Our soft-robotics lab needs an untethered swimming lionfish, for the students who run experiments on it and for visitors who come to the tank. We'll build two a year. It's a premium research piece, so working well matters far more than cost, but I want the first one in the students' hands soon. The point we want to prove is that a robot needn't haul all its energy around as dead weight: at least a third of its electric power should come from material that does another job too. It should run for 5 hours before anyone recharges it or changes anything.

The tank holds half a metre of sea water. Keep the fish under 500 mm long, 650 mm across with its fins spread, and 3 kg. It should swim at about half a metre a minute, steer with its tail, and spread or fold its big side fins within two minutes, then hold them without power. It can cruise just under the surface, but if someone pushes it to the bottom it must come back up. It has to look like a lionfish, tall spines and long fin rays included. Visitors will touch it, so I'd like it soft wherever a hand can reach.

The students program an Arduino Uno R3 (68.6 x 53.3 mm, 7 to 12 V in), so that board goes inside. They should be able to send orders by radio while it swims, and anyone at the tank must be able to switch it off by hand without opening it. Our bench charger has a three-pole M8 A-coded plug. How it moves, what it's made of and who makes the pieces are up to you.

## Design

**Energy that also does work**

Two demands pull together: a soft fish, and a third of the power from material with a second job. Servos and tendons would swim, but they put hard joints inside soft fins, and their battery does nothing else. A pumped liquid can bend rubber, and a zinc-iodide solution can also store charge. So the liquid on the cathode side of a flow cell becomes the hydraulic fluid, and the fins and tail, which have the area, become the cells: two each in the tail, dorsal and pectoral fins.

The rail is 5 V and I budget 0.41 A, or 2.05 W. That has the fins' pump on only now and then; with both pumps on it's 0.1 + 0.25 + 12 x 0.05 / 5 = 0.47 A, plus the converter's loss. A cell gives about 1 V, and cells that share a liquid can't stand in series. The two tail halves share theirs, and each dorsal set shares with the pectorals. That leaves two groups, the tail and dorsal with pectoral, for 2 V. The pelvic fins could hold cells too, but their liquid would move nothing. Beside the tail's cells they would take current by their area, and only about 32% of the power would come from material with a second job. So these fins are solid silicone. Two CR123A lithium cells in parallel add the other 3 V. The flow cells then supply 2/5 of the power. The lithium holds 2 x 1.4 Ah, so 2.8 / 0.41 = 6.8 h. Each has a blocking diode potted in its front cap, or a fresh cell could make a spent one burst; that costs some voltage.

Each cell is a sandwich: silicone skin, 1 mm graphite felt, 0.13 mm cation-exchange membrane, felt, skin. Polypropylene film lines the skins that don't stretch, because the liquid soaks into silicone. The tail's pleats and the dorsal diaphragms must stretch, so they go unlined. Some liquid soaks out there, and through the pectoral roots' bellows and tubes, and its iodine irritates skin: all need a stretchable barrier, proved by a soak test. It stiffens the tail and the roots, which have little pressure to spare, so their silicone must be thinner under it.

**The tail**

The tail is two pleated silicone halves on a 0.5 mm acetal centre layer. A pump moves liquid from one half to the other. The filled side lengthens, and since the centre can't stretch, the tail bends. Each half has 15 slits at 5.5 mm pitch, over chambers with 1.3 mm walls at the slits. The anodes lie next to the centre layer, where little stretches.

I plan on 25 degrees each way at 15 degrees a second. The chambers displace an estimated 7.3 mL a radian, so that speed takes 0.26 rad/s x 7.3 mL = 1.9 mL/s, or 115 mL/min. A 40 mL/min peristaltic pump is too slow; a small reversible gear pump moves up to 500. At 0.2 bar it gives 20 kPa x 7.3 mL = 0.15 N m. I estimate 0.07 N m for the water and 0.06 for the rubber at full bend. That margin is thin, though the pump can reach 0.4 bar for short peaks.

Pressure would balloon the pleats, so a 10 mm rib on the axis ties their floors to the centre wall. A clear PET blade with two lobes extends the tail.

**The pectoral fins**

These move slowly but must hold without power. A gear pump leaks back when it stops; a peristaltic pump pinches its tube shut. One such pump in the head draws from both dorsal sets and feeds both pectorals. The dorsal cathode skins are hollowed to 0.8 mm, so they work as diaphragms and no separate tank is needed.

Each fin hangs on a silicone root with a web hinge 2.4 mm thick, and behind it a six-fold bellows that packs into a well in the flank. I mould the root at 43 degrees open. Pressure fans it to 70 and suction folds it to 0. Moulded folded, it would need pressure for all 70 degrees, and I already estimate 9 kPa for the last 27 against the pump's 10. At the same stiffness, folding through 43 takes 9 x 43 / 27 = 14 kPa of suction, which is too much: the root must be made softer. The torque is 10 kPa x 10.5 mL a radian = 0.1 N m. With the rubber's swelling I allow 24 mL a side: 48 mL at 33 mL/min takes 87 s.

The fins share one line, so a wave can open one while it closes the other; their rubber centres them again. A magnet in the left fin closes a reed switch near the folded end, and each stroke is timed from there. Carbon rods of 1.2 mm make the long rays.

**Body, floating and sealing**

The body is 209 mm long, 111 high and 65 wide. Laid flat, the Uno's 64 mm wide box would leave 0.5 mm a side for skin. Stood parallel to the flank, box and lid are 39 mm thick, and 10 mm of rigid foam fits on each side under 3 mm of silicone. The foam bears on the box, so water can't dish the flanks there, which would cost lift.

Without its ballast the fish weighs about 2.16 kg and displaces 2.15 L. Sea water lifts 2.15 x 1.025 = 2.20 kg. A reel of solder wire hangs from a strap between the pelvic fins, and wire is taken off until the fish is about 5 g light. It then cruises with its front spine tips in the surface.

A plug in the wrong socket could ruin a board, so the three plugs have 2, 4 and 6 poles. Their 12 leads pass one moulded seal in the printed ABS box. Leads leave the hull through holes that they fill, wet with adhesive. A boost converter gives the Uno 12 V. A magnet pushed into the back is the main switch: pull it and all is off.

**Making it**

At two a year, tools outweigh everything else. Chambers with walls near 1 mm must hold pressure, and printed rubber would put layer lines through each, so I mould the silicone. To save tools, one tail half, one bleed plug, one root, one pelvic fin and one pair of dorsal skins serve both sides, and one mould gives all ten rod covers, cut to length. Felts, membranes, films, foam, centre layer and blade are laser-cut sheet and need no tools. Pumps, tubes, fittings and all boards but the pump shield are bought.

Each cell is stacked and bonded first, then the tail round its centre layer and blade. The right body half takes a float, the box, pumps, charging socket, tail and dorsal sets. The dorsal and tail tubes are joined and leak-tested while the body is open. Then the left float and half close it, and the battery, pelvic fins, roots, pectorals and rod covers go on outside. The hull is held under water at 40 °C and must give no bubbles. Lithium cells change by pulling two rear caps. Reaching a pump means slitting the left half off and bonding it again, the price of a hull without a hatch.

**Check against the brief**

- Power from material with a second job: met by the sum. The flow cells give 2 V of 5 V, or 40%, and the liquid of each moves the tail or a fin. The tail's cells carry about 1.7 times the current that they would with pelvic cells beside them, to be tested.
- Five hours: the lithium gives 6.8 h, or 2.8 / 0.47 = 6.0 h at most with both pumps always on; the flow cells' capacity is to be tested, with the diodes in, as their loss brings the low-voltage cut-off nearer.
- Length: met, about 420 mm.
- Span: met, about 590 mm over the rods' covers at 70 degrees.
- Water depth: met, about 400 mm from spine tips to reel.
- Mass: met. The pieces come to about 2.27 kg with a full reel.
- Half a metre a minute, and steering: to be tested.
- Fins within two minutes, held without power: 87 s by sums, but folding is missed until a softer root brings its 14 kPa under 10; to be tested with the barrier on, as the pressure margin for spreading is a tenth without it.
- Return from the bottom: the tank leaves about 100 mm below the reel, over which the hull loses an estimated 1.6 g of its 5 g of lift. To be tested.
- Lionfish looks: met, with ten spines up to about 120 mm tall and ten rays.
- Soft to the touch: missed in part. Skins are soft, but 64 to 99 mm of each carbon rod stands out of them, and a bare tip could hurt an eye. So silicone covers go over the rods and end in 8 mm balls; they add drag to the fins. Their grip alone could give way at 5 to 10 N, so each is also bonded to the fin's ridge at its mouth, to be proved by a pull. The magnet and the socket's cap have silicone covers too, bonded on so that each comes away with its cover; the cap is steel, as the bond wouldn't hold on nylon. The fins' leads end in crimps potted in silicone, where a test clip would be hard. The blade, cell caps, reel and the battery leads' two splices aren't soft and still need covers. It has to be worked out how these leave the blade as supple as the tail's thin margin asks, let the caps be pulled, and let wire be taken off the reel.
- Uno and charger plug: met. The board lies in a box of 80 x 60 mm inside and gets 12 V, and the socket is a three-pole M8 A-coded one. The M8 socket charges the flow cells only.
- Radio while swimming: missed. Some 110 mm of sea water lies over the back, at about 1.2 dB a millimetre. Orders are given with the back held above the surface, as timed runs of three minutes at most. The radio needs an aerial that stands out of a front spine's tip, clear of the water at either trim, with a soft, blunt end.
- Switching off by hand: met, with the magnet.
- Cost: not costed.
- First one soon: no date yet. Delivery times have to be asked, and the open points below come first.

Trim is the other weak spot. I expect it to lie about 15 degrees nose up with the fins folded and 7 nose down with them fanned. A strap further forward would only share out those 22 degrees, so the pectorals must weigh less in water, unless a swim shows that it steers well at both.

The barrier, the softer root, the aerial and the covers for blade, cell caps, splices and reel aren't in the model that follows yet; all hold up its release. Next:

1. Soak the barrier, and bend a root and the tail with it on.
2. Draw the barrier, the softer root and those four covers.
3. Run the tail cells alone for 5 hours.
4. Try the aerial.

design.py (build123d, millimetres) builds the pieces and their assembly, and ends with product, the parts list, where each made piece names the folder of its shop programs. Part 1 of 3:

FILE: design.py
"""Soft lionfish swimmer: silicone skins round six zinc-iodide flow cells, whose catholyte also works the tail and the pectoral fins."""

import math
from functools import cache

from build123d import *

# Body coordinates: X aft of the nose, Y above the tail's axis, Z toward the fish's left.
LEFT, RIGHT = 1, -1
SIDES = (LEFT, RIGHT)
ON_FLOOR = (Align.CENTER, Align.CENTER, Align.MIN)
FROM_CORNER = (Align.MIN, Align.MIN, Align.MIN)

# Flow cells: Z = 0 is the bonded face, the cathode skin above it and the anode skin below
RIM = 3.5  # silicone round a recess
LAP = 1.6  # the membrane's hold on the rim
LEDGE = 1  # carries the felt clear of the floor
MEMBRANE_T = 0.13  # Nafion 115
BORDER_T = 0.12
FILM_T = {"dorsal": 0.1, "pectoral": 0.5, "tail": 0.1}  # the thick one keeps the pectoral skins flat under pressure
TUCK, FILM_BOND = 0.4, 0.15  # a film's edge lies in a groove under the ledge, where it can't start to peel; the groove's room for adhesive
FELT_T = 1
PLAY = 0.3  # round a cut layer in its moulded seat
CATHOLYTE, ANOLYTE = 5, 2  # depths of the two liquids
LIQUID_DENSITY = 1.4  # g/mL: 1.5 M zinc iodide in water with a tenth of ethanol
COLLECTOR_D = 0.25
NOTCH = 0.35  # a collector's room over its felt, and its way through the rim, which the seam's adhesive fills
REBATE = MEMBRANE_T + BORDER_T
ANODE_DEPTH = REBATE + ANOLYTE
FLOOR = {"dorsal": 3, "pectoral": 1.5, "tail": 1}  # the skin under a recess
# Each dorsal cathode skin is hollowed to a diaphragm of 0.8, which makes its set the reservoir of one pectoral fin
DEEPER = {("dorsal", False): 2.2, ("pectoral", True): 0.4}
# Along a rib the two skins are bonded to each other, between the membrane's laps. The tail's land is 6.2 wide: its edges see a tearing energy
# of 10 J/m2 at 0.2 bar and 42 at 0.4, and silicone tires from 50
RIB_W = {"pectoral": 5.5, "tail": 10}
PORT_D, PORT_LEAD = 4.1, 0.5  # a glued tube's seat and its lead-in
SKIN_EDGE = 1.2
GRIP = 0.97  # a silicone socket's share of what it holds

# Body
BODY_L = 209
FLANK = 32.5
BODY_EDGE = 2
BACK = 55
MOUTH = [(-1, -26), (4, -24.5), (-1, -23.5)]
LIP = [(0, -28), (0, -22), (3, -15)]  # these curves meet in creases, which run right across the head
SNOUT = [LIP[-1], (10, -12), (17, -8), (28, 5)]
BROW = [SNOUT[-1], (31, 18), (41, 21)]
FOREHEAD = [BROW[-1], (48, 33), (59, 46), (73, BACK)]
RUMP = [(176, BACK), (194, 51), (BODY_L, 39)]
BELLY = [(BODY_L, -38), (177, -49), (143, -54.5), (110, -56), (76, -53), (53, -48), (25, -39), LIP[0]]
# Pockets of each half: depth from the seam, then the corners
NOSE_POCKET = (9, [(10, -25), (38, -35), (38, 0), (32, 0), (22, -10), (10, -19)])
HEAD_BAY = (23, [(43, -38), (58, -42), (58, -22), (68, -22), (68, 18), (89, 18), (89, 47), (74, 47), (60, 38), (51, 26), (43, 14)])
BELLY_BAY = (20, [(55, -41), (93, -44), (93, -25), (55, -25)])
WIRE_WAY = (19, [(88, -31), (118, -31), (118, -25), (88, -25)])
REAR_BAY = (19, [(113, -45), (143, -45), (177, -41), (204, -32), (204, 36), (193, 46), (180, 48), (180, -19.5), (150, -19.5), (150, -12), (113, -12)])
TAIL_WINDOW = (12, [(198, -24), (214, -24), (214, 5), (198, 5)])
CHARGE_WINDOW = (16, [(115, -49.5), (128, -49.5), (128, -33), (115, -33)])  # for the charging socket's leads
DORSAL_WINDOW = ((78, 88), (3, 13))  # X and Z
DORSAL_SHELF = (68, 190, 46)  # from X to X, and above Y: here the right half reaches over the seam to the left window, and carries both sets
SEAM_PEGS, SEAM_PEG = [(37, 10), (37, -39), (178, -44.5)], (3.5, 2.5, 4)  # they line the halves up: root, tip and length
LEAD_IN = 1  # at the mouths of the box's and the pump's pockets
PUMP_LEDGE = (13.5, 5)  # over the corners of the peristaltic pump's head: from Z, and its thickness
MOTOR_CRADLE = (46, 4, 20)  # X, length and height
# A float of rigid closed-cell foam lies in each flank, set aft against the tail's weight. It bears on the box, and keeps the water from dishing the flank.
# The fish weighs 2.16 kg and displaces 2.15 L. In sea water, with half of the reel's wire hung from the strap, it lies about 15 degrees nose up and is 5 g light.
# So its front spines' tips break the surface, and hold its depth with 1.5 g a mm; the hull loses 1.6 g for 10 cm, and it comes back up from 0.3 m
FLOAT_T = 10
FLOAT = [(124, 45), (124, -27), (131, -27), (131, -41), (177, -41), (204, -32), (204, -2), (192, -2), (192, 45), (180, 45), (180, 34), (173, 34), (173, 45)]
BOX_POST = [(168, -19.5), (180, -19.5), (180, -6), (168, -6)]  # stands through the float, and holds the box's lower rear corner
POCKET_R = 1.5
LEAD_D, LEAD_PITCH = 1.1, 1.4  # each lead fills its hole, and is drawn through it wet with adhesive
ROOT_LEADS = [(54, 10), (56, -13), (57, -17)]  # one red lead and two blue ones pass each flank
LEAD_BOW = 10  # their slack, which the fin takes up as it folds
PACK_LEADS = [(77, -38), (74, -40)]  # red and black, through the right flank
PACK_BOSS = (9, 5, 4.5)  # round them: across, high, and the well behind it
ROOT_PORT = (54, 3)  # the pectoral tube leaves the flank here, and loops into the root
COLLAR = (1.4, 0.8, 1.2)  # round the tube and each lead where it leaves the flank: width at the foot and at the top, and height
CHARGE_AT, CHARGE_BOSS = (120, -57), (16, 3)  # the charging socket's seat, and the belly's boss round it: across, and below the seat
COVER_T = 2  # silicone over the magnet's end and the charging socket's cap
KEY_AT, KEY_D, KEY_L, KEY_IN = (117, -26), 8, 40, 30  # the main switch's magnet stands in the back, beside the reed switch: X and Z

# Tail: X aft of its root
TAIL_L, TAIL_HALF, TAIL_WAIST = 145, 37.5, 66
TAIL = [(0, TAIL_HALF), (79, 28.5, 24), (115, 76, 12), (139, 42, 80), (TAIL_L, 0, 150)]
TAIL_PLATE, TAIL_EDGE = 5.5, 2
TAIL_ROWS = [(0, 35, 26), (TAIL_WAIST, 27.5, 16.5), (135, 25, 8.3), (140, 22, 4.5)]  # the pleated bulge: X, half height, thickness
TAIL_CORNER, TAIL_LEAN = 6, 1.5
SLITS, SLIT_FIRST, SLIT_PITCH, SLIT_W = 15, 10, 5.5, 1.3
TAIL_WALL, PLEAT_WALL = 1.8, 1.3
SLIT_FLOORS = (12.5, 8.3)  # first and last
TAIL_CELL_L, TAIL_SKIN_L = 135, 139
TAIL_RIB = 10.5  # from here aft a rib on the axis ties the pleats' floors and the last chamber's roof to the centre wall
TIE_W = 5.5  # the posts on that rib, which load the middle of its land
END_GALLERY = 1.5  # over the felt in the last chamber, whose roof takes the rest
FILM_SLIT, FILM_BRIDGE = 0.6, 2  # the film is slit across at every other pleat, so that it doesn't stiffen the tail
TAIL_PORT = (20, 9)  # in the root's face: the lower one takes the tube, and the upper one is blanked
BLEED_X = 7  # a port in each edge: the tail is filled at the lower one and bled at the upper one, its highest point
# A stopper of Shore 70 A stretches its port by a sixth, which seals to 0.6 bar wet or dry. Its barb lies behind the wall, and its head in a recess
PLUG_HEAD, PLUG_D, PLUG_BARB, PLUG_TIP, PLUG_L = (6.5, 1.2), 4.8, 5.5, 3.5, 7
TAIL_EXIT = 2  # collectors, each side of the axis
CENTRE_T, MESH_T = 0.5, 0.3
MESH_HOLE, MESH_PITCH = 4, 10
BLADE_FRONT = 104
BLADE = [(BLADE_FRONT, 58), (132, 87, 45), (205, 89, 42), (213, 30, 50), (192, -4, 16), (203, -30, 35), (178, -80, 50), (124, -83, 35), (BLADE_FRONT, -60)]
BLADE_KEYS, BLADE_KEY_D = [(114, 51), (126, 36)], 7  # the halves bond to each other through the blade
PEG_AT, PEG_D, PEG_L = (135.3, 12), 3, 2.3
TAIL_BOND = CENTRE_T / 2 + FLOOR["tail"] + ANODE_DEPTH
TAIL_AXIS = SLIT_FIRST + 4 * SLIT_PITCH  # the tall ribs near the root do most of the bending
TAIL_SWING = 25

# Dorsal fins: a spine's foot, rake, width and length
SPINES = [(10.5, -6, 19, 112), (33, 4, 20, 120), (55.5, 13, 20, 121), (77, 25, 18, 120), (97, 53, 13, 122)]
DORSAL_BASE = 11.5
FLOAT_L = 28  # the air pocket in each tip
DORSAL_AT, DORSAL_SPLAY = (75, 52, 1), 2.5
DORSAL_PORT, DORSAL_EXITS = (10.5, 3.4), (5, 8)

# Pelvic fins
PELVIC = [(0, 0, 2), (102, 0, 30), (102, -59, 28), (50, -59, 50), (13, -29, 90)]
PELVIC_AT, PELVIC_SPLAY = (97, -47.5, 33), 6
PELVIC_T = 13.25  # solid silicone: a cell here would power the fish, but its liquid would move nothing

# Pectoral fins: X from the hinge line, Y along it
ROOT_AT, ROOT_RAKE = (73, -8), 18
FAN_CENTRE = (-20, 0)
RAYS = [(29, 136, 142, 211), (18, 152, 198, 297), (7, 153, 160, 242), (-8.5, 122, 129, 207), (-30, 94, 100, 164)]  # angle; radii of web, sheath and rod
SCALLOPS = (7, 3.5, 8, 10)
RAY_W, SHEATH, ROD_D, ROD_Z, ROD_START = 4.6, 3.2, 1.2, 6.2, 36  # each rod lies in a ridge on the outer face
ROD_BALL = 8  # each rod's silicone cover ends in a ball round its tip, which could hurt an eye
ROD_BORE = 1.1  # once the skin has cooled, the rod is pushed in wet with alcohol; dry, the bore grips it with 5 to 10 N
FIN_RIBS = [(18, 50), (7, 56), (-1, 82), (-8.5, 56), (-19, 50)]  # angle, and the radius from which it runs to the edge
FIN_MID, FIN_HALF = (CATHOLYTE - ANODE_DEPTH) / 2, (CATHOLYTE + ANODE_DEPTH) / 2 + FLOOR["pectoral"]
FIN_PORT, FIN_PORT_Z = 3, 3  # bored clear above the membrane's seam
TONGUE_L, TONGUE_W, BRANCH_D = 19, 10, 2.5  # a bonded land at the root, through which the port branches to the bellows
FIN_EXIT = 46  # the collectors leave the edges at this radius
OPEN, OPEN_MOST = 43, 70  # both fins hang on one pump, and rest at the same angle
ROOT_R, ROOT_STAND, ROOT_L, ROOT_END = 9, 9.5, 42, 5
FOOT_LAP, FOOT_T = 2, 1
NECK = 2.4  # the web hinge that two notches leave in the root, thick and high
NOTCH_ENDS = ((-ROOT_R, 5.5), (6.5, FOOT_T))  # X and Z at which their lower faces run out
ROOT_SOCKET_Z = 14.5  # the tube enters the root this far off the flank
ROOT_LOOP = (29, 18)  # its loop's reach off the flank and ahead of the root: 38 mm are free, and from folded to fanned they keep about R 6, where R 4.2 would kink
WELL = (7, 45, 20, 5.5)  # the bellows folds into a well in the flank: from X to X, half width and depth
CREST, VALLEY = (10, 42, 17), (14, 32, 10.5)  # its pleats: from X to X, and half width
FOLDS, ROOT_WALL, FOLD_GAP, CUFF = 6, 1.2, 0.4, 1
# A magnet in the left fin's lowest rib closes a reed switch behind the flank, from 6 degrees short of folded
FIN_MAGNET, MAGNET_AT, MAGNET_SUNK = (3, 10), 83, 1.2  # diameter and length; its middle's radius on the rib, and depth under the inner face
REED, REED_WINDOW = (13, 3, 3), (26, 9)

# Pumps and tubes
TUBE_D, TUBE_BORE, TUBE_BEND = 4, 2, 5
BARB_D, BARB_TOP, BARB_BORE, BARB_L = 2.2, 2.7, 1.5, 5  # hose tails for a 2 mm bore
Y_LEG, Y_HALF = 7.5, 45
DOSING_AT = (43, -2)  # the motor's end, on its axis
DOSING_MOTOR_D, DOSING_MOTOR_L = 27, 20
DOSING_NECK_D, DOSING_NECK_L = 32, 5
DOSING_W, DOSING_L, DOSING_CORNER, DOSING_COVER, DOSING_SCREWS = 40, 14, 5, 3.5, 31
DOSING_RACE, DOSING_DEPTH, ROLLER_D, DOSING_SHAFT = 13, 8, 8, 2
DOSING_FACE = DOSING_MOTOR_L + DOSING_NECK_L + DOSING_L
DOSING_PORT = DOSING_RACE - TUBE_D / 2
GEAR_AT = (63, -36)
GEAR_MOTOR, GEAR_FLANGE, GEAR_HEAD = (21, 33), (27, 13), (14, 29)  # diameter and length
GEAR_PORT = 3.2
GEAR_L = GEAR_MOTOR[1] + GEAR_FLANGE[1] + GEAR_HEAD[1]
CONTROLLER_AT, CONTROLLER = (195, 22), (41, 34)
NUT_D, NUT_TIP, NUT_L, NUT_MOUTH = 10, 8, 18, 4.5  # they hang free on their leads
FRONT_NUT, REAR_NUT = (50.5, -32), (192, -11)
CRIMP_D, CRIMP_L = 1.8, 6  # a collector's end is folded in five, to the lead's 0.25 mm2, and crimped together with it
SPLICE_D, SPLICE_L = 4, 9
M8_SHELL, M8_FLANGE, M8_FACE, M8_TAIL, M8_CUPS = 10, (13, 2), 8, 7, 3  # M8 A-coded socket for rear mounting
M8_THREAD, M8_CORE, M8_DEEP, M8_PINS, M8_CAP = 8, 5.4, 7, 1.7, (11, 4)

# Electronics box
BOX_AT = (134, 16, 19.5)
BOX_L, BOX_W, BOX_H, BOX_WALL, BOX_R = 84, 64, 25, 2, 4
BOX_SCREWS = (BOX_L - 2 * BOX_R, BOX_W - 2 * BOX_R)
BOSS_D, INSERT_HOLE, INSERT_L, SCREW_HOLE = 7, 3.5, 4, 2.9  # M2.5 screws in heat-set inserts
LID_H, LID_SEAT, COUNTERBORE = 12.5, 1.5, 5  # a deep rim, which doesn't bow between the screws
GASKET_T, GASKET_GAP, GASKET_STOP = 2, 1.5, 4.6
SEAL_X, SEAL_L, SEAL_H, SEAL_LIP, SEAL_SQUEEZE = 1, 33, 5, 1, 0.6
PCB_T, PITCH, PIN = 1.6, 2.54, 0.64
UNO = [(0, 0), (66.04, 0), (66.04, 2.54), (68.58, 5.08), (68.58, 37.85), (66.04, 40.39), (66.04, 51.82), (64.52, 53.34), (0, 53.34)]  # Arduino Uno R3
UNO_HOLES = [(13.97, 2.54), (66.04, 7.62), (66.04, 35.56)]  # these three are screwed
UNO_PEG_AT, UNO_POST_D, UNO_PEG_D = (15.24, 50.8), 4.4, 2.8  # the fourth has pins 3.4 away: it sits on a slim post, over a peg
UNO_ICSP = [(15.75, 44.96, 3), (15.75, 47.5, 3), (63.63, 25.4, 2), (63.63, 27.94, 2), (63.63, 30.48, 2)]  # first pin and count
UNO_JOINT = (1.6, 2)  # a pin's tail in its solder, under the board: across and long
UNO_ROWS = [(27.94, 2.54, 8), (50.8, 2.54, 6), (45.72, 50.8, 8), (18.796, 50.8, 10)]  # first pin and count
UNO_AT, SOCKET_H = (-33, -26.67, 6), 8.5
SHIELD, SHIELD_R = (16, 67, 53.34), 1  # from, to and width
PH_PITCH, PH_H, PH_ROW = 2, 6, 10  # JST PH
PLUGS = {"controller": (23, 4), "supply": (36, 6), "dosing": (47, 2)}  # place and poles; none fits another's socket
BOOST_AT, RADIO_AT = (58.5, 7.5), (59, 22)  # middle of each module's pin row
RADIO_PINS = 5

# Lithium pack and ballast
CELL_D, CELL_L = 17, 34.5  # CR123A
PACK_X, PACK_CELLS = 133, [(-82.5, -9), (-73.5, 10.5)]  # Y and Z of each cell
SLEEVE_D, SLEEVE_BAND = 22, (23, 8)  # a band round each end: diameter and width
SLEEVE_BORE, SLEEVE_GROOVE, SLEEVE_LAND = 17.4, 19, 4  # the cell slides in the bore, whose ends seal on the caps
# A rigid cap stretches that land by 8%, which presses it with 0.05 MPa, and the water adds to that. Its barb in the groove holds about 25 N
CAP_NECK, CAP_BARB, CAP_TIP, CAP_IN = 18.8, 19.8, 16.5, 8
CAP_HEAD, CAP_NOSE = (21, 2), (5, 5)  # diameter and length
CAP_WELL, CAP_POT, CAP_HOLE = (8, 2), (3.1, 10), 1.3  # a contact's seat, the room in which its joint is potted, and the lead's way out
DIODE = (2.5, 5)  # between each plus contact and its lead, so that a fresh cell can't charge a spent one
BUTTON, BUTTON_SHANK = (6, 1.5), (3, 3)  # the plus contact lies below the cap's face, where a reversed cell can't touch it
SPRING_D, SPRING_WIRE, SPRING_FREE, SPRING_FITTED = (7.6, 4.5), 0.5, 8, 4  # the minus contact, a cone that presses with 4 N
CELL_Z = CAP_IN - CAP_WELL[1] + BUTTON[1]
SLEEVE_L = CELL_Z + CELL_L + SPRING_FITTED - CAP_WELL[1] + CAP_IN
PACK_SEAT, PACK_FOOT = -51, (16, 25, 4)  # the foot's width and length, and the web's thickness
PACK_SPLICE = (17, -87, 12)  # off each end of the sleeve, then Y and Z
STRAP_AT, STRAP_W, STRAP_T, STRAP_SAG = (154, -101), 8, 4, 1.5
REEL_D, REEL_L = 45, 50
REEL_FLANGE, REEL_HUB, REEL_BORE, REEL_WIRE = 2, 27, 22, 34
LINE_D, LINE_Z = 0.6, -21
HOVER = 225  # the tail's axis above the floor


def outline(corners):
    """A face through corners (x, y), or (x, y, radius) where they are round."""
    with BuildSketch() as sketch:
        with BuildLine():
            Polyline([c[:2] for c in corners], close=True)
        make_face()
        for x, y, radius in (c for c in corners if len(c) == 3):
            fillet(sketch.vertices().sort_by_distance((x, y, 0))[0], radius)
    return sketch.sketch.face()


def inset(face, amount):
    with BuildSketch() as sketch:
        add(face)
        offset(amount=-amount)
    return sketch.faces().sort_by(SortBy.AREA)[-1]


def slab(face, low, high):
    with BuildPart() as part:
        extrude(Pos(0, 0, low) * face, high - low, dir=(0, 0, 1))
    return part.part


def sheet(face, thickness):
    return slab(face, 0, thickness)


def mirrored(shape):
    with BuildPart() as part:
        add(shape)
        mirror(about=Plane.XY, mode=Mode.REPLACE)
    return part.part


def both_sides(upper):
    """Corners above the X axis, and their mirror images."""
    return [*upper, *[(x, -y, *radius) for x, y, *radius in reversed(upper) if y]]


def ray(angle, radius, aside=0):
    """A point on one of the pectoral fin's rays, or beside it."""
    return Vector(FAN_CENTRE) + Vector(radius, aside).rotate(Axis.Z, angle)


def tail_row(x):
    """Half height and thickness of the tail's bulge at x."""
    a, b = next(pair for pair in zip(TAIL_ROWS, TAIL_ROWS[1:]) if x <= pair[1][0])
    return [u + (v - u) * (x - a[0]) / (b[0] - a[0]) for u, v in zip(a[1:], b[1:])]


# Outlines of the skins and of the layers in them


def spine(foot, rake, width, start, end, tip=False):
    top = [(width / 2, end - 0.45 * width, width * 0.7), (-width / 2, end + 0.1 * width, width / 5)] if tip else [(width / 2, end), (-width / 2, end)]
    return Pos(foot, 0) * Rot(0, 0, -rake) * outline([(-width / 2, start), (width / 2, start), *top])


@cache
def dorsal_outline(tips=True):
    with BuildSketch() as sketch:
        add(outline([(foot + y * math.tan(math.radians(rake)), y) for (foot, rake, _, _), y in ((SPINES[0], 0), (SPINES[-1], 0), (SPINES[-1], DORSAL_BASE), (SPINES[0], DORSAL_BASE))]))
        for foot, rake, width, length in SPINES:
            add(spine(foot, rake, width, -width, length if tips else length - FLOAT_L + RIM, tips))
        split(bisect_by=Plane.XZ, keep=Keep.BOTTOM)
    return sketch.sketch.face()


@cache
def pectoral_outline():
    tips = [[ray(angle, web, way * RAY_W / 2) for way in (1, -1)] for angle, web, _, _ in RAYS]
    top, bottom = ray(RAYS[0][0], 0, RAY_W / 2), ray(RAYS[-1][0], 0, -RAY_W / 2)
    with BuildSketch() as sketch:
        with BuildLine():
            Polyline(tips[-1][1], bottom, top, tips[0][0])
            for tip in tips:
                Line(*tip)
            for upper, lower, sag in zip(tips, tips[1:], SCALLOPS):
                SagittaArc(upper[1], lower[0], -sag)
        make_face()
        split(bisect_by=Plane.YZ.offset(ROOT_R - 2))
    return sketch.sketch.face()


def tail_skin_outline(length, start=0):
    return outline(both_sides([(x, tail_row(min(x, TAIL_CELL_L))[0]) for x in (start, TAIL_WAIST, length)]))


@cache
def cell_outline(kind, grow=0):
    """The recess of a cell, or what is larger or smaller than it all round. Every rib runs out into the rim."""
    if kind == "dorsal":
        return inset(cell_outline(kind), -grow) if grow < 0 else inset(dorsal_outline(False), RIM - grow)
    with BuildSketch() as skin:
        add(tail_skin_outline(TAIL_CELL_L) if kind == "tail" else pectoral_outline())
        if kind == "pectoral":
            split(bisect_by=Plane.YZ.offset(ROOT_R))
    ribs = [Pos(TAIL_RIB, 0)] if kind == "tail" else [Location(ray(angle, start), (0, 0, angle)) for angle, start in FIN_RIBS]
    with BuildSketch() as fingers:
        add(inset(skin.sketch.face(), RIM - grow))
        with Locations(*[rib * Pos((RIB_W[kind] + TAIL_L) / 2, 0) for rib in ribs]):
            SlotCenterToCenter(TAIL_L, RIB_W[kind] - 2 * grow, mode=Mode.SUBTRACT)
        if kind == "pectoral":
            SlotCenterToCenter(2 * TONGUE_L, TONGUE_W - 2 * grow, mode=Mode.SUBTRACT)
    return fingers.faces().sort_by(SortBy.AREA)[-1]


def exits(kind):
    """Where the cathode's and the anode's collector cross the rim: a point on the edge, and the way out."""
    if kind == "pectoral":
        return [(ray(angle, FIN_EXIT, way * RAY_W / 2), Vector(0, way).rotate(Axis.Z, angle)) for angle, way in ((RAYS[0][0], 1), (RAYS[-1][0], -1))]
    if kind == "tail":
        return [(Vector(0, way * TAIL_EXIT), Vector(-1, 0)) for way in (1, -1)]
    return [(Vector(x, 0), Vector(0, -1)) for x in DORSAL_EXITS]


def depth(kind, anode):
    return (ANODE_DEPTH if anode else CATHOLYTE) + DEEPER.get((kind, anode), 0)


def recess(kind, anode, floor=True):
    """The room in one skin: the felt's seat, the liquid's depth, the film's groove and the collector's notch."""
    edge, way = exits(kind)[anode]
    low = REBATE if anode else 0
    with BuildPart() as room:
        extrude(cell_outline(kind), low + NOTCH + FELT_T, dir=(0, 0, 1))
        if floor:
            extrude(cell_outline(kind, -LEDGE), depth(kind, anode), dir=(0, 0, 1))
        if anode in lined(kind):
            extrude(Pos(0, 0, depth(kind, anode)) * cell_outline(kind, TUCK + FILM_BOND - LEDGE), FILM_T[kind] + FILM_BOND, dir=(0, 0, -1))
        if anode:
            extrude(cell_outline(kind, LAP + PLAY), REBATE, dir=(0, 0, 1))
        with Locations(Plane(edge - way * (RIM / 2), x_dir=way)):
            Box(RIM + 1, NOTCH, low + NOTCH, align=ON_FLOOR)
    return mirrored(room.part) if anode else room.part


def skin_t(kind, anode):
    return FLOOR[kind] + (ANODE_DEPTH if anode else CATHOLYTE)


@cache
def make_felt(kind):
    return sheet(cell_outline(kind, -PLAY), FELT_T)


@cache
def make_membrane(kind):
    return sheet(cell_outline(kind, LAP), MEMBRANE_T)


@cache
def make_border(kind):
    with BuildPart() as border:
        with BuildSketch():
            add(cell_outline(kind, LAP))
            add(cell_outline(kind), mode=Mode.SUBTRACT)
        extrude(amount=BORDER_T)
    return border.part


@cache
def make_film(kind):
    with BuildPart() as film:
        with BuildSketch():
            add(cell_outline(kind, TUCK - LEDGE))
            if kind == "tail":
                with Locations(*[(x, way * (RIB_W[kind] / 2 + LEDGE - TUCK + FILM_BRIDGE + TAIL_HALF / 2)) for x, _, _ in slit_places()[2::2] for way in SIDES]):
                    SlotOverall(TAIL_HALF, FILM_SLIT, rotation=90, mode=Mode.SUBTRACT)
        extrude(amount=FILM_T[kind])
    return film.part


def film_z(kind, anode):
    return -depth(kind, anode) if anode else depth(kind, anode) - FILM_T[kind]


def lined(kind):
    """Which skins have a barrier film: those that don't stretch."""
    return (True,) if kind in ("tail", "dorsal") else (False, True)


def liquid_span(kind, anode):
    """From the felt to the skin or its film."""
    if anode:
        return FILM_T[kind] - depth(kind, anode), -REBATE - NOTCH - FELT_T
    return NOTCH + FELT_T, depth(kind, anode) - FILM_T[kind] * (False in lined(kind))


@cache
def make_liquid(kind, anode):
    """What stands free in a cell; the rest soaks the felt. In the tail it is the gallery's share."""
    low, high = liquid_span(kind, anode)
    with BuildPart() as liquid:
        if (kind, anode) == ("tail", False):
            with BuildSketch(Plane.XZ):
                floors = [(x, z - PLEAT_WALL - TAIL_BOND - low - PLAY) for x, _, z in slit_places()]
                Polygon((SLIT_FIRST, 0), (TAIL_CELL_L, 0), (TAIL_CELL_L, END_GALLERY), (floors[-1][0], END_GALLERY), floors[0], align=None)
            extrude(amount=TAIL_HALF, both=True)
            with BuildSketch(Plane.XZ):  # a neck between the bleed plugs joins both sides of the rib
                Rectangle(SLIT_FIRST, floors[0][1], align=(Align.MIN, Align.MIN))
            extrude(amount=TAIL_PORT[0] - PLUG_D, both=True)
            extrude(cell_outline(kind, -LEDGE - PLAY), TAIL_HALF, dir=(0, 0, 1), mode=Mode.INTERSECT)
        else:
            extrude(cell_outline(kind, -LEDGE), high - low, dir=(0, 0, 1))
    return liquid.part


def port_pin(length, beyond=0):
    """A tube's seat along Z, with a lead-in at its mouth."""
    radius, mouth = PORT_D / 2, PORT_D / 2 + PORT_LEAD
    with BuildPart() as pin:
        with BuildSketch(Plane.XZ):
            Polygon((0, -beyond - 1), (mouth, -beyond - 1), (mouth, 0), (radius, PORT_LEAD), (radius, length), (0, length), align=None)
        revolve()
    return pin.part


# Dorsal and pelvic fins


@cache
def dorsal_blank(anode):
    with BuildPart() as blank:
        extrude(dorsal_outline(), skin_t("dorsal", anode), dir=(0, 0, -1 if anode else 1))
        fillet(blank.edges().group_by(Axis.Z)[0 if anode else -1], SKIN_EDGE)
    return blank.part


def fin_seat(kind):
    """The room for a fin, with its rounded edges, so that no duct runs along a corner. A pelvic seat is open to the flank."""
    with BuildPart() as seat:
        add(slab(dorsal_outline(), -skin_t(kind, True), skin_t(kind, False)) if kind == "dorsal" else slab(outline(PELVIC), 0, FLANK))
        rims = seat.edges().group_by(Axis.Z)
        fillet(rims[0] + rims[-1], SKIN_EDGE)
    return seat.part


def dorsal_port(beyond=0):
    return Pos(DORSAL_PORT[0], 0, DORSAL_PORT[1]) * Rot(-90, 0, 0) * port_pin(RIM + LEDGE + 1, beyond)


@cache
def make_dorsal_skin(anode):
    with BuildPart() as skin:
        add(dorsal_blank(anode))
        add(recess("dorsal", anode), mode=Mode.SUBTRACT)
        for foot, rake, width, length in SPINES:
            pocket = inset(spine(foot, rake, width, length - FLOAT_L, length, True), RIM)
            extrude(pocket, ANODE_DEPTH if anode else CATHOLYTE, dir=(0, 0, -1 if anode else 1), mode=Mode.SUBTRACT)
        if not anode:
            add(dorsal_port(), mode=Mode.SUBTRACT)
    return skin.part


@cache
def make_pelvic_fin():
    """Z = 0 is the left fin's inner face, and the right fin's outer one."""
    with BuildPart() as fin:
        add(sheet(outline(PELVIC), PELVIC_T))
        rims = fin.edges().group_by(Axis.Z)
        fillet(rims[0] + rims[-1], SKIN_EDGE)
    return fin.part


def dorsal_place(side):
    """Both sets are the same mouldings; their inner faces lean apart."""
    x, y, z = DORSAL_AT
    return Pos(x, y, side * z) * Rot(side * DORSAL_SPLAY, 0, 0) * Pos(0, 0, side * skin_t("dorsal", side == LEFT))


def pelvic_place(side):
    x, y, z = PELVIC_AT
    return Pos(x, y, side * z) * Rot(-side * PELVIC_SPLAY, 0, 0) * Pos(0, 0, -PELVIC_T * (side == LEFT))


# Pectoral fins, drawn for the left side


@cache
def make_rod(k):
    with BuildPart() as rod:
        Cylinder(ROD_D / 2, RAYS[k][3] - ROD_START, align=ON_FLOOR)
        fillet(rod.edges().sort_by(Axis.Z)[-1], ROD_D / 2 - 0.1)
    return rod.part


def rod_place(k, side):
    return Pos(ray(RAYS[k][0], ROD_START) + Vector(0, 0, side * ROD_Z)) * Rot(0, 0, RAYS[k][0]) * Rot(0, 90, 0)


def rod_bore(k, side, beyond=0):
    with BuildPart() as pin:
        Cylinder(ROD_BORE / 2, RAYS[k][2] - ROD_START + beyond, align=ON_FLOOR)
    return rod_place(k, side) * pin.part


@cache
def make_rod_cover(k):
    """In its rod's place: from the sheath's end to a ball round the tip."""
    _, _, sheath, end = RAYS[k]
    with BuildPart() as cover:
        with Locations((0, 0, sheath - ROD_START)):
            Cylinder(SHEATH / 2, end - sheath, align=ON_FLOOR)
        with Locations((0, 0, end - ROD_START)):
            Sphere(ROD_BALL / 2)
        Cylinder(ROD_BORE / 2, end - ROD_START, align=ON_FLOOR, mode=Mode.SUBTRACT)
    return cover.part


def magnet_place():
    angle = FIN_RIBS[-1][0]
    return Pos(ray(angle, MAGNET_AT) + Vector(0, 0, MAGNET_SUNK - skin_t("pectoral", True))) * Rot(0, 0, angle) * Rot(0, 90, 0)


def magnet_seat():
    """Open to the fin's inner face, where adhesive seals it over."""
    with BuildPart() as seat:
        Cylinder((FIN_MAGNET[0] + FILM_BOND) / 2, FIN_MAGNET[1] + PLAY)
    return magnet_place() * seat.part


def make_fin_magnet():
    with BuildPart() as magnet:
        Cylinder(FIN_MAGNET[0] / 2, FIN_MAGNET[1])
    return magnet.part


@cache
def pectoral_blank(anode, side=LEFT):
    if side == RIGHT:
        return mirrored(pectoral_blank(anode))
    thick = skin_t("pectoral", anode)
    with BuildPart() as blank:
        with BuildSketch():
            add(pectoral_outline())
            fillet(vertices().sort_by(Axis.X)[2:], SKIN_EDGE)
        extrude(amount=thick, dir=(0, 0, -1 if anode else 1))
        fillet(blank.edges().group_by(Axis.Z)[0 if anode else -1].sort_by(Axis.X)[1:], SKIN_EDGE / 2)
        if not anode:
            for angle, _, sheath, _ in RAYS:
                with BuildSketch(Plane(ray(angle, ROD_START - 2) + Vector(0, 0, ROD_Z), x_dir=(0, 0, 1), z_dir=ray(angle, 1) - ray(angle, 0))):
                    Circle(SHEATH / 2)
                extrude(amount=sheath - ROD_START + 2)
        with Locations((0, 0, FIN_MID)):
            Cylinder(ROOT_R, ROOT_L, rotation=(90, 0, 0), mode=Mode.SUBTRACT)  # saddle on the root bellows
    return blank.part


def fin_port(beyond=0):
    """From the root, along the tongue, into the catholyte."""
    with BuildPart() as pin:
        with BuildSketch(Plane.YZ.offset(-beyond)):
            with Locations((0, FIN_PORT_Z)):
                Circle(FIN_PORT / 2)
        extrude(amount=beyond + TONGUE_L + TONGUE_W / 2 + LEDGE + PLAY)
    return pin.part


@cache
def make_pectoral_skin(anode, side):
    with BuildPart() as skin:
        add(pectoral_blank(anode))
        add(recess("pectoral", anode), mode=Mode.SUBTRACT)
        with BuildSketch(Plane.XY.offset(FIN_PORT_Z)):
            with Locations((TONGUE_L, 0)):
                Circle(BRANCH_D / 2)
        extrude(amount=-2 * FIN_HALF, mode=Mode.SUBTRACT)
        if not anode:
            add(fin_port(), mode=Mode.SUBTRACT)
            for k in range(len(RAYS)):
                add(rod_bore(k, LEFT, 1), mode=Mode.SUBTRACT)
        if side == RIGHT:
            mirror(about=Plane.XY, mode=Mode.REPLACE)
        elif anode:
            add(magnet_seat(), mode=Mode.SUBTRACT)
    return skin.part


# The root: Z = 0 lies on the flank, X points aft and Y along the hinge


def swung(angle):
    """About the hinge, with Z = 0 on the fin's middle plane."""
    return Pos(0, 0, ROOT_STAND) * Rot(0, -angle, 0)


def well_outline():
    front, back, half, _ = WELL
    return outline([(front, -half, POCKET_R), (back, -half, half - 2), (back, half, half - 2), (front, half, POCKET_R)])


@cache
def pleats(inside):
    """The bellows' outside or the room in it: a stack of oval folds from the well's floor to the fin's inner face, fanned about the hinge."""
    wall, end = ROOT_WALL * inside, CUFF + FOLD_GAP / 2
    low, high = end - WELL[3] - ROOT_STAND, -FIN_HALF - end
    sections = []
    for k in range(FOLDS + 1):
        front, back, half = CREST if k % 2 else VALLEY
        land = FOLD_GAP / 2 + ROOT_WALL * (k % 2 != inside)  # the outer side of a fold is two walls wider than the inner one
        for level in (-end if k == 0 else -land, end - CUFF * inside if k == FOLDS else land):
            with BuildSketch(Plane(swung(OPEN * k / FOLDS) * Pos((front + back) / 2, 0, low + (high - low) * k / FOLDS + level))) as section:
                Ellipse(half - wall, (back - front) / 2 - wall, rotation=90)
            sections.append(section.sketch.face())
    with BuildPart() as stack:
        loft(sections, ruled=True)
    return stack.part


@cache
def root_blank():
    front, _, half, deep = WELL
    with BuildPart() as blank:
        with BuildSketch(Plane.XZ):
            SlotCenterToCenter(2 * ROOT_STAND, 2 * ROOT_R, rotation=90)
        extrude(amount=ROOT_L / 2, both=True)
        fillet(blank.edges().filter_by(Plane.XZ), ROOT_END)
        split(bisect_by=Plane.XY)
        for x, z in NOTCH_ENDS:
            neck, far, top = math.copysign(NECK / 2, x), math.copysign(ROOT_R + 1, x), ROOT_STAND + NECK / 2
            extrude(Plane.XZ * outline([(neck, top, NECK / 4), (far, top), (far, z), (x, z), (neck, top - NECK, NECK / 4)]), ROOT_L, both=True, mode=Mode.SUBTRACT)
        with BuildSketch():
            RectangleRounded(2 * (ROOT_R + FOOT_LAP), ROOT_L + 2 * FOOT_LAP, ROOT_END + FOOT_LAP)
        extrude(amount=FOOT_T)
        extrude(Pos(0, 0, FOOT_T) * well_outline(), deep + FOOT_T, dir=(0, 0, -1))
        with Locations((front + ROOT_WALL, 0, FOOT_T - deep)):
            Box(ROOT_L, 2 * ROOT_L, 2 * deep, align=(Align.MIN, Align.CENTER, Align.MIN), mode=Mode.SUBTRACT)
        add(pleats(False))
    return blank.part


def root_passage(beyond=0):
    """The tube's seat in the root, and the bore from it to the fin's port."""
    with BuildPart() as pins:
        add(Pos(-ROOT_R + 1, 0, ROOT_SOCKET_Z) * Rot(0, 90, 0) * port_pin(ROOT_R - 1, beyond))
        with Locations(Pos(0, 0, ROOT_SOCKET_Z) * Rot(0, 90, 0)):
            Cylinder(BRANCH_D / 2, FIN_PORT + 1, align=ON_FLOOR)
        with Locations(swung(OPEN) * Pos(ROOT_R / 2, 0, FIN_PORT_Z - FIN_MID) * Rot(0, 90, 0)):
            Cylinder(FIN_PORT / 2, ROOT_R / 2, align=ON_FLOOR)
    return pins.part


def bellows_room():
    with BuildPart() as room:
        add(pleats(True))
        with Locations(swung(OPEN) * Pos(TONGUE_L, 0, -FIN_HALF)):
            Cylinder(BRANCH_D / 2, 3 * CUFF)
    return room.part


@cache
def make_root_bellows():
    """One moulding for both flanks: a web hinge carries the fin, and the bellows behind it fans the fin under pressure and folds it under suction."""
    with BuildPart() as root:
        add(root_blank())
        add(bellows_room(), mode=Mode.SUBTRACT)
        add(root_passage(), mode=Mode.SUBTRACT)
    return root.part


def root_place(side):
    return Pos(*ROOT_AT, side * FLANK) * Rot(0, 0, ROOT_RAKE) * Rot(90 - 90 * side, 0, 0)


def pectoral_place(side):
    return Pos(*ROOT_AT, side * (FLANK + ROOT_STAND)) * Rot(0, 0, ROOT_RAKE) * Rot(0, -side * OPEN, 0) * Pos(0, 0, -side * FIN_MID)


# Tail: one half serves both sides, turned over about its axis


def tail_section(x, half, low, high, lean, corner):
    return Plane.YZ.offset(x) * outline([(-half, low), (half, low), (half - lean, high, corner), (lean - half, high, corner)])


def slit_places():
    return [(SLIT_FIRST + k * SLIT_PITCH, 0, SLIT_FLOORS[0] + (SLIT_FLOORS[1] - SLIT_FLOORS[0]) * k / (SLITS - 1)) for k in range(SLITS)]


@cache
def tail_blank():
    with BuildPart() as blank:
        extrude(outline(both_sides(TAIL)), TAIL_PLATE, dir=(0, 0, 1))
        fillet(blank.edges().group_by(Axis.Z)[-1].sort_by(Axis.X)[1:], TAIL_EDGE)
        loft([tail_section(x, half, 1, thick, TAIL_LEAN, min(TAIL_CORNER, thick / 2)) for x, half, thick in TAIL_ROWS], ruled=True)
        with Locations(*slit_places()):
            Box(SLIT_W, 2 * TAIL_HALF, TAIL_ROWS[0][2], align=ON_FLOOR, mode=Mode.SUBTRACT)
    return blank.part


@cache
def tail_chambers():
    """A gallery over the cathode on each side of the rib, and a chamber that rises from them into each pleat."""
    wall, felt, last = RIM + LEDGE, TAIL_BOND + NOTCH + FELT_T, slit_places()[-1][0]
    rib = Pos(TAIL_RIB + TAIL_L / 2, 0)
    with BuildPart() as ties:  # posts under the slits, on a low, wide strip that bends easily
        with Locations(*slit_places()[1:]):
            Box(SLIT_W + 2 * PLEAT_WALL, TIE_W, 2 * SLIT_FLOORS[0])
        with BuildSketch(rib):
            SlotOverall(TAIL_L, RIB_W["tail"])
        extrude(amount=felt + PLAY)
        with Locations((last, 0)):
            Box(TAIL_L, TIE_W, TAIL_ROWS[0][2], align=(Align.MIN, Align.CENTER, Align.MIN))
    with BuildPart() as room:
        rows = [(x, *tail_row(x)) for x in (wall, TAIL_WAIST, TAIL_CELL_L - wall)]
        loft([tail_section(x, half - wall, TAIL_BOND + 0.5, thick - TAIL_WALL, 0, min(3, thick / 6, thick - TAIL_WALL - felt - END_GALLERY - 0.1)) for x, half, thick in rows], ruled=True)
        with Locations(*[(x, y, z - PLEAT_WALL) for x, y, z in slit_places()]):
            Box(SLIT_W + 2 * PLEAT_WALL, 2 * TAIL_HALF, TAIL_ROWS[0][2], align=ON_FLOOR, mode=Mode.SUBTRACT)
        with Locations((last, 0, felt + END_GALLERY)):
            Box(TAIL_L, 2 * TAIL_HALF, TAIL_ROWS[0][2], align=(Align.MIN, Align.CENTER, Align.MIN), mode=Mode.SUBTRACT)
        add(ties.part, mode=Mode.SUBTRACT)
    return room.part


def root_port_place(way):
    return along_body(0, way * TAIL_PORT[0], TAIL_PORT[1])


def bleed_place(way):
    return Pos(BLEED_X, way * tail_row(BLEED_X)[0], TAIL_PORT[1]) * Rot(way * 90, 0, 0)


def tail_port(place, beyond=0):
    """A port through the wall, with a recess for a plug's head or for the adhesive round a tube."""
    across, deep = PLUG_HEAD
    with BuildPart() as pin:
        with Locations((0, 0, deep)):
            add(port_pin(RIM + LEDGE + PLAY - deep))
            Cylinder((across + PLAY) / 2, deep + beyond + 1, align=(Align.CENTER, Align.CENTER, Align.MAX))
    return place * pin.part


def blade_keys():
    return [(x, way * y) for x, y in BLADE_KEYS for way in SIDES]


@cache
def make_tail_half():
    with BuildPart() as half:
        add(tail_blank())
        extrude(tail_skin_outline(TAIL_SKIN_L), TAIL_BOND, dir=(0, 0, 1), mode=Mode.SUBTRACT)
        add(Pos(0, 0, TAIL_BOND) * recess("tail", False, floor=False), mode=Mode.SUBTRACT)
        add(tail_chambers(), mode=Mode.SUBTRACT)
        for way in SIDES:
            add([tail_port(root_port_place(way)), tail_port(bleed_place(way))], mode=Mode.SUBTRACT)
        with BuildSketch():
            with Locations((BLADE_FRONT, 0)):
                Rectangle(TAIL_L, 2 * TAIL_L, align=(Align.MIN, Align.CENTER))
            with Locations(*blade_keys()):
                Circle(BLADE_KEY_D / 2 - PLAY, mode=Mode.SUBTRACT)
        extrude(amount=CENTRE_T / 2, mode=Mode.SUBTRACT)
    return half.part


def perforations():
    return [(x, y) for x in range(MESH_PITCH, BLADE_FRONT - MESH_PITCH // 2, MESH_PITCH) for y in (-1.5 * MESH_PITCH, -0.5 * MESH_PITCH, 0.5 * MESH_PITCH, 1.5 * MESH_PITCH)]


def perforated(face, thickness):
    with BuildPart() as layer:
        with BuildSketch():
            add(face)
            with Locations(*perforations()):
                Circle(MESH_HOLE / 2, mode=Mode.SUBTRACT)
        extrude(amount=thickness)
    return layer.part


@cache
def make_centre_layer():
    return perforated(inset(tail_skin_outline(BLADE_FRONT, RIM), PLAY), CENTRE_T)


@cache
def make_tail_mesh():
    return perforated(inset(tail_skin_outline(BLADE_FRONT), TAIL_EDGE), MESH_T)


def mesh_place():
    return Pos(0, 0, -skin_t("tail", True))


@cache
def tail_skin_blank():
    return slab(tail_skin_outline(TAIL_SKIN_L), -skin_t("tail", True), 0)


@cache
def make_tail_skin():
    """The anode skin. It is bonded to its twin by studs through the centre layer, and by a land that shuts the water out at the root."""
    back = -skin_t("tail", True)
    with BuildPart() as skin:
        add(tail_skin_blank())
        add(recess("tail", True), mode=Mode.SUBTRACT)
        add(mesh_place() * make_tail_mesh(), mode=Mode.SUBTRACT)
        with BuildSketch(Plane.XY.offset(back)):
            with Locations(*[at for at in perforations() if at[1] > 0]):
                Circle(MESH_HOLE / 2 - PLAY)
        extrude(amount=-CENTRE_T)
        extrude(Pos(0, 0, back) * outline(both_sides([(x, tail_row(x)[0]) for x in (0, RIM)])), CENTRE_T / 2, dir=(0, 0, -1))
        with BuildSketch(Plane.XY.offset(back)):
            with Locations(PEG_AT):  # lines the twins up
                Circle(PEG_D / 2)
        extrude(amount=-PEG_L)
        chamfer(skin.edges().sort_by(Axis.Z)[0], 0.4)
        with Locations((PEG_AT[0], -PEG_AT[1], back)):
            Cylinder((PEG_D + PLAY) / 2, PEG_L - CENTRE_T + PLAY, align=ON_FLOOR, mode=Mode.SUBTRACT)
    return skin.part


@cache
def make_blade():
    with BuildPart() as blade:
        with BuildSketch():
            add(outline(BLADE))
            with Locations(*blade_keys()):
                Circle(BLADE_KEY_D / 2, mode=Mode.SUBTRACT)
            with Locations(*[(PEG_AT[0], way * PEG_AT[1]) for way in SIDES]):
                Circle(PEG_D / 2 + PLAY, mode=Mode.SUBTRACT)
        extrude(amount=CENTRE_T)
    return blade.part


def make_bleed_plug():
    (across, high), wall = PLUG_HEAD, RIM + LEDGE
    with BuildPart() as plug:
        with BuildSketch(Plane.XZ):
            Polygon((0, 0), (across / 2, 0), (across / 2, high), (PLUG_D / 2, high), (PLUG_D / 2, wall), (PLUG_BARB / 2, wall), (PLUG_TIP / 2, PLUG_L), (0, PLUG_L), align=None)
        revolve()
    return plug.part


def tail_place(side):
    return Pos(BODY_L, 0, 0) * Rot(90 - 90 * side, 0, 0)


# Body


def charge_place():
    """Z points out of the belly."""
    return Pos(CHARGE_AT) * Rot(90, 0, 0)


def key_place():
    """Z points out of the back."""
    return Pos(KEY_AT[0], BACK - KEY_IN, KEY_AT[1]) * Rot(-90, 0, 0)


def key_socket(beyond=0):
    radius = GRIP * KEY_D / 2
    with BuildPart() as pin:
        with BuildSketch(Plane.XZ):
            Polygon((0, 0), (radius, 0), (radius, KEY_IN - PORT_LEAD), (radius + PORT_LEAD, KEY_IN), (radius + PORT_LEAD, KEY_IN + beyond + 1), (0, KEY_IN + beyond + 1), align=None)
        revolve()
    return key_place() * pin.part


@cache
def body_blank(side):
    if side == RIGHT:
        return mirrored(body_blank(LEFT))
    with BuildPart() as blank:
        with BuildSketch():
            with BuildLine():
                for curve in (LIP, SNOUT, FOREHEAD, RUMP, BELLY):
                    Spline(curve)
                Polyline(BROW)
                Line(FOREHEAD[-1], RUMP[0])
                Line(RUMP[-1], BELLY[0])
            make_face()
            fillet(vertices(), BODY_EDGE + 0.5)
        extrude(amount=FLANK, dir=(0, 0, 1))
        fillet(blank.edges().group_by(Axis.Z)[-1], BODY_EDGE)
        extrude(outline(MOUTH), FLANK, dir=(0, 0, 1), mode=Mode.SUBTRACT)
        add(pelvic_place(LEFT) * fin_seat("pelvic"), mode=Mode.SUBTRACT)
        with Locations(charge_place()):
            Cylinder(CHARGE_BOSS[0] / 2, 2 * CHARGE_BOSS[1])
        split(bisect_by=Plane.XY)
    return blank.part


def dorsal_seat():
    """The trough that a dorsal set is bonded into, and the window for its tube and leads."""
    (x0, x1), (z0, z1) = DORSAL_WINDOW
    with BuildPart() as seat:
        add(dorsal_place(LEFT) * fin_seat("dorsal"))
        with Locations((x0, HEAD_BAY[1][6][1], z0)):
            Box(x1 - x0, DORSAL_BASE, z1 - z0, align=FROM_CORNER)
    return seat.part


def pocket_mouth(length, width):
    with BuildPart() as mouth:
        with BuildSketch():
            Rectangle(length + 2 * LEAD_IN, width + 2 * LEAD_IN)
        with BuildSketch(Plane.XY.offset(2 * LEAD_IN)):
            Rectangle(length, width)
        loft()
    return mouth.part


def float_outline():
    with BuildSketch() as sketch:
        add(outline([(*c, POCKET_R) for c in FLOAT]))
        add(outline([(*c, POCKET_R) for c in BOX_POST]), mode=Mode.SUBTRACT)
    return sketch.sketch.face()


def reed_at():
    """Behind the flank, opposite the folded fin's magnet."""
    at = spot(Pos(ROOT_AT) * Rot(0, 0, ROOT_RAKE) * magnet_place())
    return round(at.X), round(at.Y)


def make_float():
    """One outline serves both flanks. The window takes the reed switch, and lets its leads out under the box; the hole clears a wire nut's tip."""
    (x, y), (length, height) = reed_at(), REED_WINDOW
    with BuildPart() as block:
        with BuildSketch():
            add(inset(float_outline(), PLAY))
            with Locations((x - REED[0] / 2 - PLAY, y + REED[1] / 2)):
                RectangleRounded(length, height, PLAY, align=(Align.MIN, Align.MAX), mode=Mode.SUBTRACT)
            with Locations(REAR_NUT):
                Circle(NUT_D / 2 + LEAD_IN, mode=Mode.SUBTRACT)
        extrude(amount=FLOAT_T)
    return block.part


def make_reed_switch():
    """Z = 0 lies against the flank."""
    with BuildPart() as switch:
        Box(*REED, align=(Align.CENTER, Align.CENTER, Align.MAX))
        chamfer(switch.edges().filter_by(Axis.X), 0.3)
    return switch.part

@cache
def body_shell():
    """What both halves share, drawn for the left one."""
    head_x, head_l = DOSING_AT[0] + DOSING_MOTOR_L + DOSING_NECK_L, DOSING_L + DOSING_COVER + 2
    with BuildPart() as half:
        add(body_blank(LEFT))
        for deep, corners in (NOSE_POCKET, HEAD_BAY, BELLY_BAY, WIRE_WAY, REAR_BAY, TAIL_WINDOW, CHARGE_WINDOW):
            extrude(outline([(*c, POCKET_R) for c in corners]), deep, dir=(0, 0, 1), mode=Mode.SUBTRACT)
        extrude(float_outline(), BOX_AT[2] + FLOAT_T, dir=(0, 0, 1), mode=Mode.SUBTRACT)
        with Locations(BOX_AT[:2]):
            Box(BOX_L + 2 * PLAY, BOX_W + 2 * PLAY, BOX_AT[2], align=ON_FLOOR, mode=Mode.SUBTRACT)
            add(pocket_mouth(BOX_L, BOX_W), mode=Mode.SUBTRACT)
        with Locations((head_x, DOSING_AT[1] + DOSING_W / 2 - DOSING_CORNER, PUMP_LEDGE[0])):
            Box(head_l + 2, DOSING_CORNER + PUMP_LEDGE[1], HEAD_BAY[0] - PUMP_LEDGE[0], align=FROM_CORNER)
        with Locations((MOTOR_CRADLE[0], DOSING_AT[1])):
            Box(*MOTOR_CRADLE[1:], HEAD_BAY[0], align=(Align.MIN, Align.CENTER, Align.MIN))
        with Locations(along_body(MOTOR_CRADLE[0], DOSING_AT[1])):
            Cylinder(DOSING_MOTOR_D / 2, MOTOR_CRADLE[1], align=ON_FLOOR, mode=Mode.SUBTRACT)
        with BuildSketch(Plane(along_body(head_x, DOSING_AT[1]))):
            RectangleRounded(DOSING_W + PLAY, DOSING_W + PLAY, DOSING_CORNER)
        extrude(amount=head_l + PLAY, mode=Mode.SUBTRACT)
        with Locations((head_x + head_l / 2, DOSING_AT[1])):
            add(pocket_mouth(head_l, DOSING_W), mode=Mode.SUBTRACT)
        with Locations(along_body(*GEAR_AT)):  # the gear pump's cradle
            Cylinder(GEAR_MOTOR[0] / 2, GEAR_MOTOR[1], align=ON_FLOOR, mode=Mode.SUBTRACT)
            Cylinder(GEAR_HEAD[0] / 2, GEAR_L, align=ON_FLOOR, mode=Mode.SUBTRACT)
            with Locations((0, 0, GEAR_MOTOR[1])):
                Cylinder(GEAR_FLANGE[0] / 2, GEAR_FLANGE[1], align=ON_FLOOR, mode=Mode.SUBTRACT)
        with Locations((CONTROLLER_AT[0] + PCB_T / 2, CONTROLLER_AT[1])):  # groove for the controller's edge
            Box(PCB_T, CONTROLLER[1] + PLAY, CONTROLLER[0], mode=Mode.SUBTRACT)
            with Locations((0, 0, CONTROLLER[0] / 2 - 2 * LEAD_IN)):
                add(pocket_mouth(PCB_T, CONTROLLER[1] + PLAY), mode=Mode.SUBTRACT)
        with Locations(charge_place()):  # the socket's flange lies in a groove across the seam
            Cylinder(M8_SHELL / 2, 2 * (M8_TAIL + M8_CUPS + 3), mode=Mode.SUBTRACT)
            Cylinder(M8_FLANGE[0] / 2, M8_FLANGE[1], align=(Align.CENTER, Align.CENTER, Align.MAX), mode=Mode.SUBTRACT)
        with Locations((PACK_X, PACK_SEAT)):
            Box(PACK_FOOT[1], BACK, PACK_FOOT[0], align=(Align.MIN, Align.MAX, Align.CENTER), mode=Mode.SUBTRACT)
        add(dorsal_seat(), mode=Mode.SUBTRACT)
        add(root_place(LEFT) * slab(well_outline(), -WELL[3], 1), mode=Mode.SUBTRACT)
        foot, top, high = COLLAR
        for places, diameter in (([ROOT_PORT], PORT_D), (ROOT_LEADS, LEAD_D)):
            with Locations(*[(x, y, FLANK) for x, y in places]):
                Cone(diameter / 2 + foot, diameter / 2 + top, high, align=ON_FLOOR)
            with Locations(*places):
                Cylinder(diameter / 2, FLANK + high, align=ON_FLOOR, mode=Mode.SUBTRACT)
        with Locations((*ROOT_PORT, HEAD_BAY[0])):
            add(port_pin(RIM), mode=Mode.SUBTRACT)
    return half.part


def pack_boss_at():
    return (Vector(PACK_LEADS[0]) + Vector(PACK_LEADS[1])) / 2


@cache
def make_body_half(side):
    x0, x1, y = DORSAL_SHELF
    root, tip, length = SEAM_PEG
    with BuildPart() as shelf:
        with Locations((x0, y)):
            Box(x1 - x0, BACK, DORSAL_WINDOW[1][0], align=FROM_CORNER)
        add(body_shell(), mode=Mode.INTERSECT)
    with BuildPart() as half:
        add(body_shell())
        if side == LEFT:
            with Locations((x0, y)):
                Box(x1 - x0, BACK, DORSAL_WINDOW[1][0], align=FROM_CORNER, mode=Mode.SUBTRACT)
            with Locations(*SEAM_PEGS):
                Cone((root + PLAY) / 2, (tip + PLAY) / 2, length + PLAY, align=ON_FLOOR, mode=Mode.SUBTRACT)
        else:
            across, high, well = PACK_BOSS
            with Locations(pack_boss_at()):
                Cylinder(well / 2 + 1, FLANK - well, align=ON_FLOOR, mode=Mode.SUBTRACT)
                with Locations((0, 0, FLANK)):
                    Cylinder(across / 2, high, align=ON_FLOOR)
            fillet(half.edges().group_by(Axis.Z)[-1], SKIN_EDGE)
            with Locations(*PACK_LEADS):
                Cylinder(LEAD_D / 2, FLANK + high, align=ON_FLOOR, mode=Mode.SUBTRACT)
            mirror(about=Plane.XY, mode=Mode.REPLACE)
            add(key_socket(), mode=Mode.SUBTRACT)
            add(shelf.part)
            with Locations(*SEAM_PEGS):
                Cone(root / 2, tip / 2, length, align=ON_FLOOR)
    return half.part


def along_body(x, y, z=0):
    """A place whose Z points aft and whose Y points up."""
    return Pos(x, y, z) * Rot(0, 90, 0)


# Peristaltic pump for the pectoral fins, and gear pump for the tail: Z along the shaft


def make_dosing_motor():
    with BuildPart() as motor:
        Cylinder(4, DOSING_MOTOR_L, align=ON_FLOOR)
        with Locations((0, 0, 3)):
            Cylinder(DOSING_MOTOR_D / 2, DOSING_MOTOR_L - 3, align=ON_FLOOR)
        fillet(motor.edges().filter_by(GeomType.CIRCLE).group_by(SortBy.RADIUS)[-1], 1)
        with Locations(*[(0, way * 9, 0.5) for way in SIDES]):  # solder tags
            Box(2.5, 0.5, 3, align=ON_FLOOR)
        Cylinder(DOSING_SHAFT / 2, DOSING_FACE - 0.5, align=ON_FLOOR)
    return motor.part


def make_dosing_head():
    with BuildPart() as head:
        with BuildSketch(Plane.XY.offset(DOSING_MOTOR_L)):
            Circle(DOSING_NECK_D / 2)
        extrude(amount=DOSING_NECK_L)
        with BuildSketch(Plane.XY.offset(DOSING_FACE)):
            RectangleRounded(DOSING_W, DOSING_W, DOSING_CORNER)
        extrude(amount=-DOSING_L)
        with BuildSketch(Plane.XY.offset(DOSING_FACE)):
            Circle(DOSING_RACE)
            with Locations(*[(way * DOSING_PORT, DOSING_W / 2) for way in SIDES]):
                Rectangle(TUBE_D, DOSING_W)
        extrude(amount=-DOSING_DEPTH, mode=Mode.SUBTRACT)
        Cylinder(DOSING_SHAFT / 2 + 0.5, DOSING_FACE, align=ON_FLOOR, mode=Mode.SUBTRACT)
    return head.part


def make_dosing_rotor():
    with BuildPart() as rotor:
        with BuildSketch(Plane.XY.offset(DOSING_FACE - DOSING_DEPTH + 0.5)):
            Circle(ROLLER_D / 2)
            with PolarLocations(DOSING_PORT - TUBE_D / 2 - ROLLER_D / 2 + 0.4, 3, 30):
                Circle(ROLLER_D / 2)
            Circle(DOSING_SHAFT / 2, mode=Mode.SUBTRACT)
        extrude(amount=DOSING_DEPTH - 1)
    return rotor.part


def make_dosing_cover():
    with BuildPart() as cover:
        with BuildSketch(Plane.XY.offset(DOSING_FACE)):
            RectangleRounded(DOSING_W, DOSING_W, DOSING_CORNER)
        extrude(amount=DOSING_COVER)
        with Locations((0, 0, DOSING_FACE + DOSING_COVER)):
            with GridLocations(DOSING_SCREWS, DOSING_SCREWS, 2, 2):  # its screws' heads
                Cylinder(2.5, 2, align=ON_FLOOR)
        fillet(cover.edges().group_by(Axis.Z)[-1], 1)
    return cover.part


def make_gear_motor():
    diameter, length = GEAR_MOTOR
    with BuildPart() as motor:
        Cylinder(diameter / 2, length, align=ON_FLOOR)
        chamfer(motor.edges().sort_by(Axis.Z)[0], 2)
        with Locations(*[(0, 0, z) for z in range(6, length - 3, 3)]):  # cooling grooves
            Torus(diameter / 2, 0.6, mode=Mode.SUBTRACT)
    return motor.part


def hose_tail(length):
    with BuildPart() as tail:
        with BuildSketch(Plane.XZ):
            Polygon((0, 0), (BARB_D / 2, 0), (BARB_D / 2, length - 2.5), (BARB_TOP / 2, length - 2.5), (TUBE_BORE / 2, length), (0, length), align=None)
        revolve()
    return tail.part


def make_gear_head():
    with BuildPart() as head:
        with Locations((0, 0, GEAR_MOTOR[1])):
            Cylinder(GEAR_FLANGE[0] / 2, GEAR_FLANGE[1], align=ON_FLOOR)
            Cylinder(GEAR_HEAD[0] / 2, GEAR_L - GEAR_MOTOR[1], align=ON_FLOOR)
        chamfer(head.edges().filter_by(GeomType.CIRCLE).group_by(SortBy.RADIUS)[-1], 0.8)
        with Locations(*[(way * GEAR_PORT, 0, GEAR_L) for way in SIDES]):
            add(hose_tail(BARB_L))
            Cylinder(BARB_BORE / 2, 4 * BARB_L, mode=Mode.SUBTRACT)
        with Locations((0, 0, GEAR_L - 2 * BARB_L)):  # the gears' room
            Box(2 * GEAR_PORT + BARB_BORE, 5, 3, mode=Mode.SUBTRACT)
    return head.part


def make_y_fitting():
    """Its stem points to -Y."""
    with BuildPart() as fitting:
        arms = [Rot(0, 0, angle) * Rot(-90, 0, 0) for angle in (180, Y_HALF, -Y_HALF)]
        Sphere(TUBE_D / 2)
        with Locations(*arms):
            add(hose_tail(Y_LEG))
        Sphere(BARB_BORE / 2 + 0.2, mode=Mode.SUBTRACT)
        with Locations(*arms):
            Cylinder(BARB_BORE / 2, Y_LEG, align=ON_FLOOR, mode=Mode.SUBTRACT)
    return fitting.part


# The tubes' runs, in body coordinates
DOSING_X = DOSING_AT[0] + DOSING_FACE - DOSING_DEPTH / 2
DRAW_BEND, DRAW_TILT, DRAW_REACH = Vector(DOSING_X, 22, -DOSING_PORT), 35, 11
DRAW_Y = Pos(DRAW_BEND) * Rot(DRAW_TILT, 0, 0) * Pos(0, DRAW_REACH, 0) * Rot(0, -90, 0)
FEED_AT, FEED_ARCH = (60, 23, 0), (26, 37)
FEED_Y = Pos(FEED_AT) * Rot(180, 0, 0) * Rot(0, 90, 0)
Y_SHOULDER = 2.5


def spot(place, x=0, y=0, z=0):
    return (place * Pos(x, y, z)).position


def y_leg(place, side, reach):
    return spot(place * Rot(0, 0, -side * Y_HALF), 0, reach)
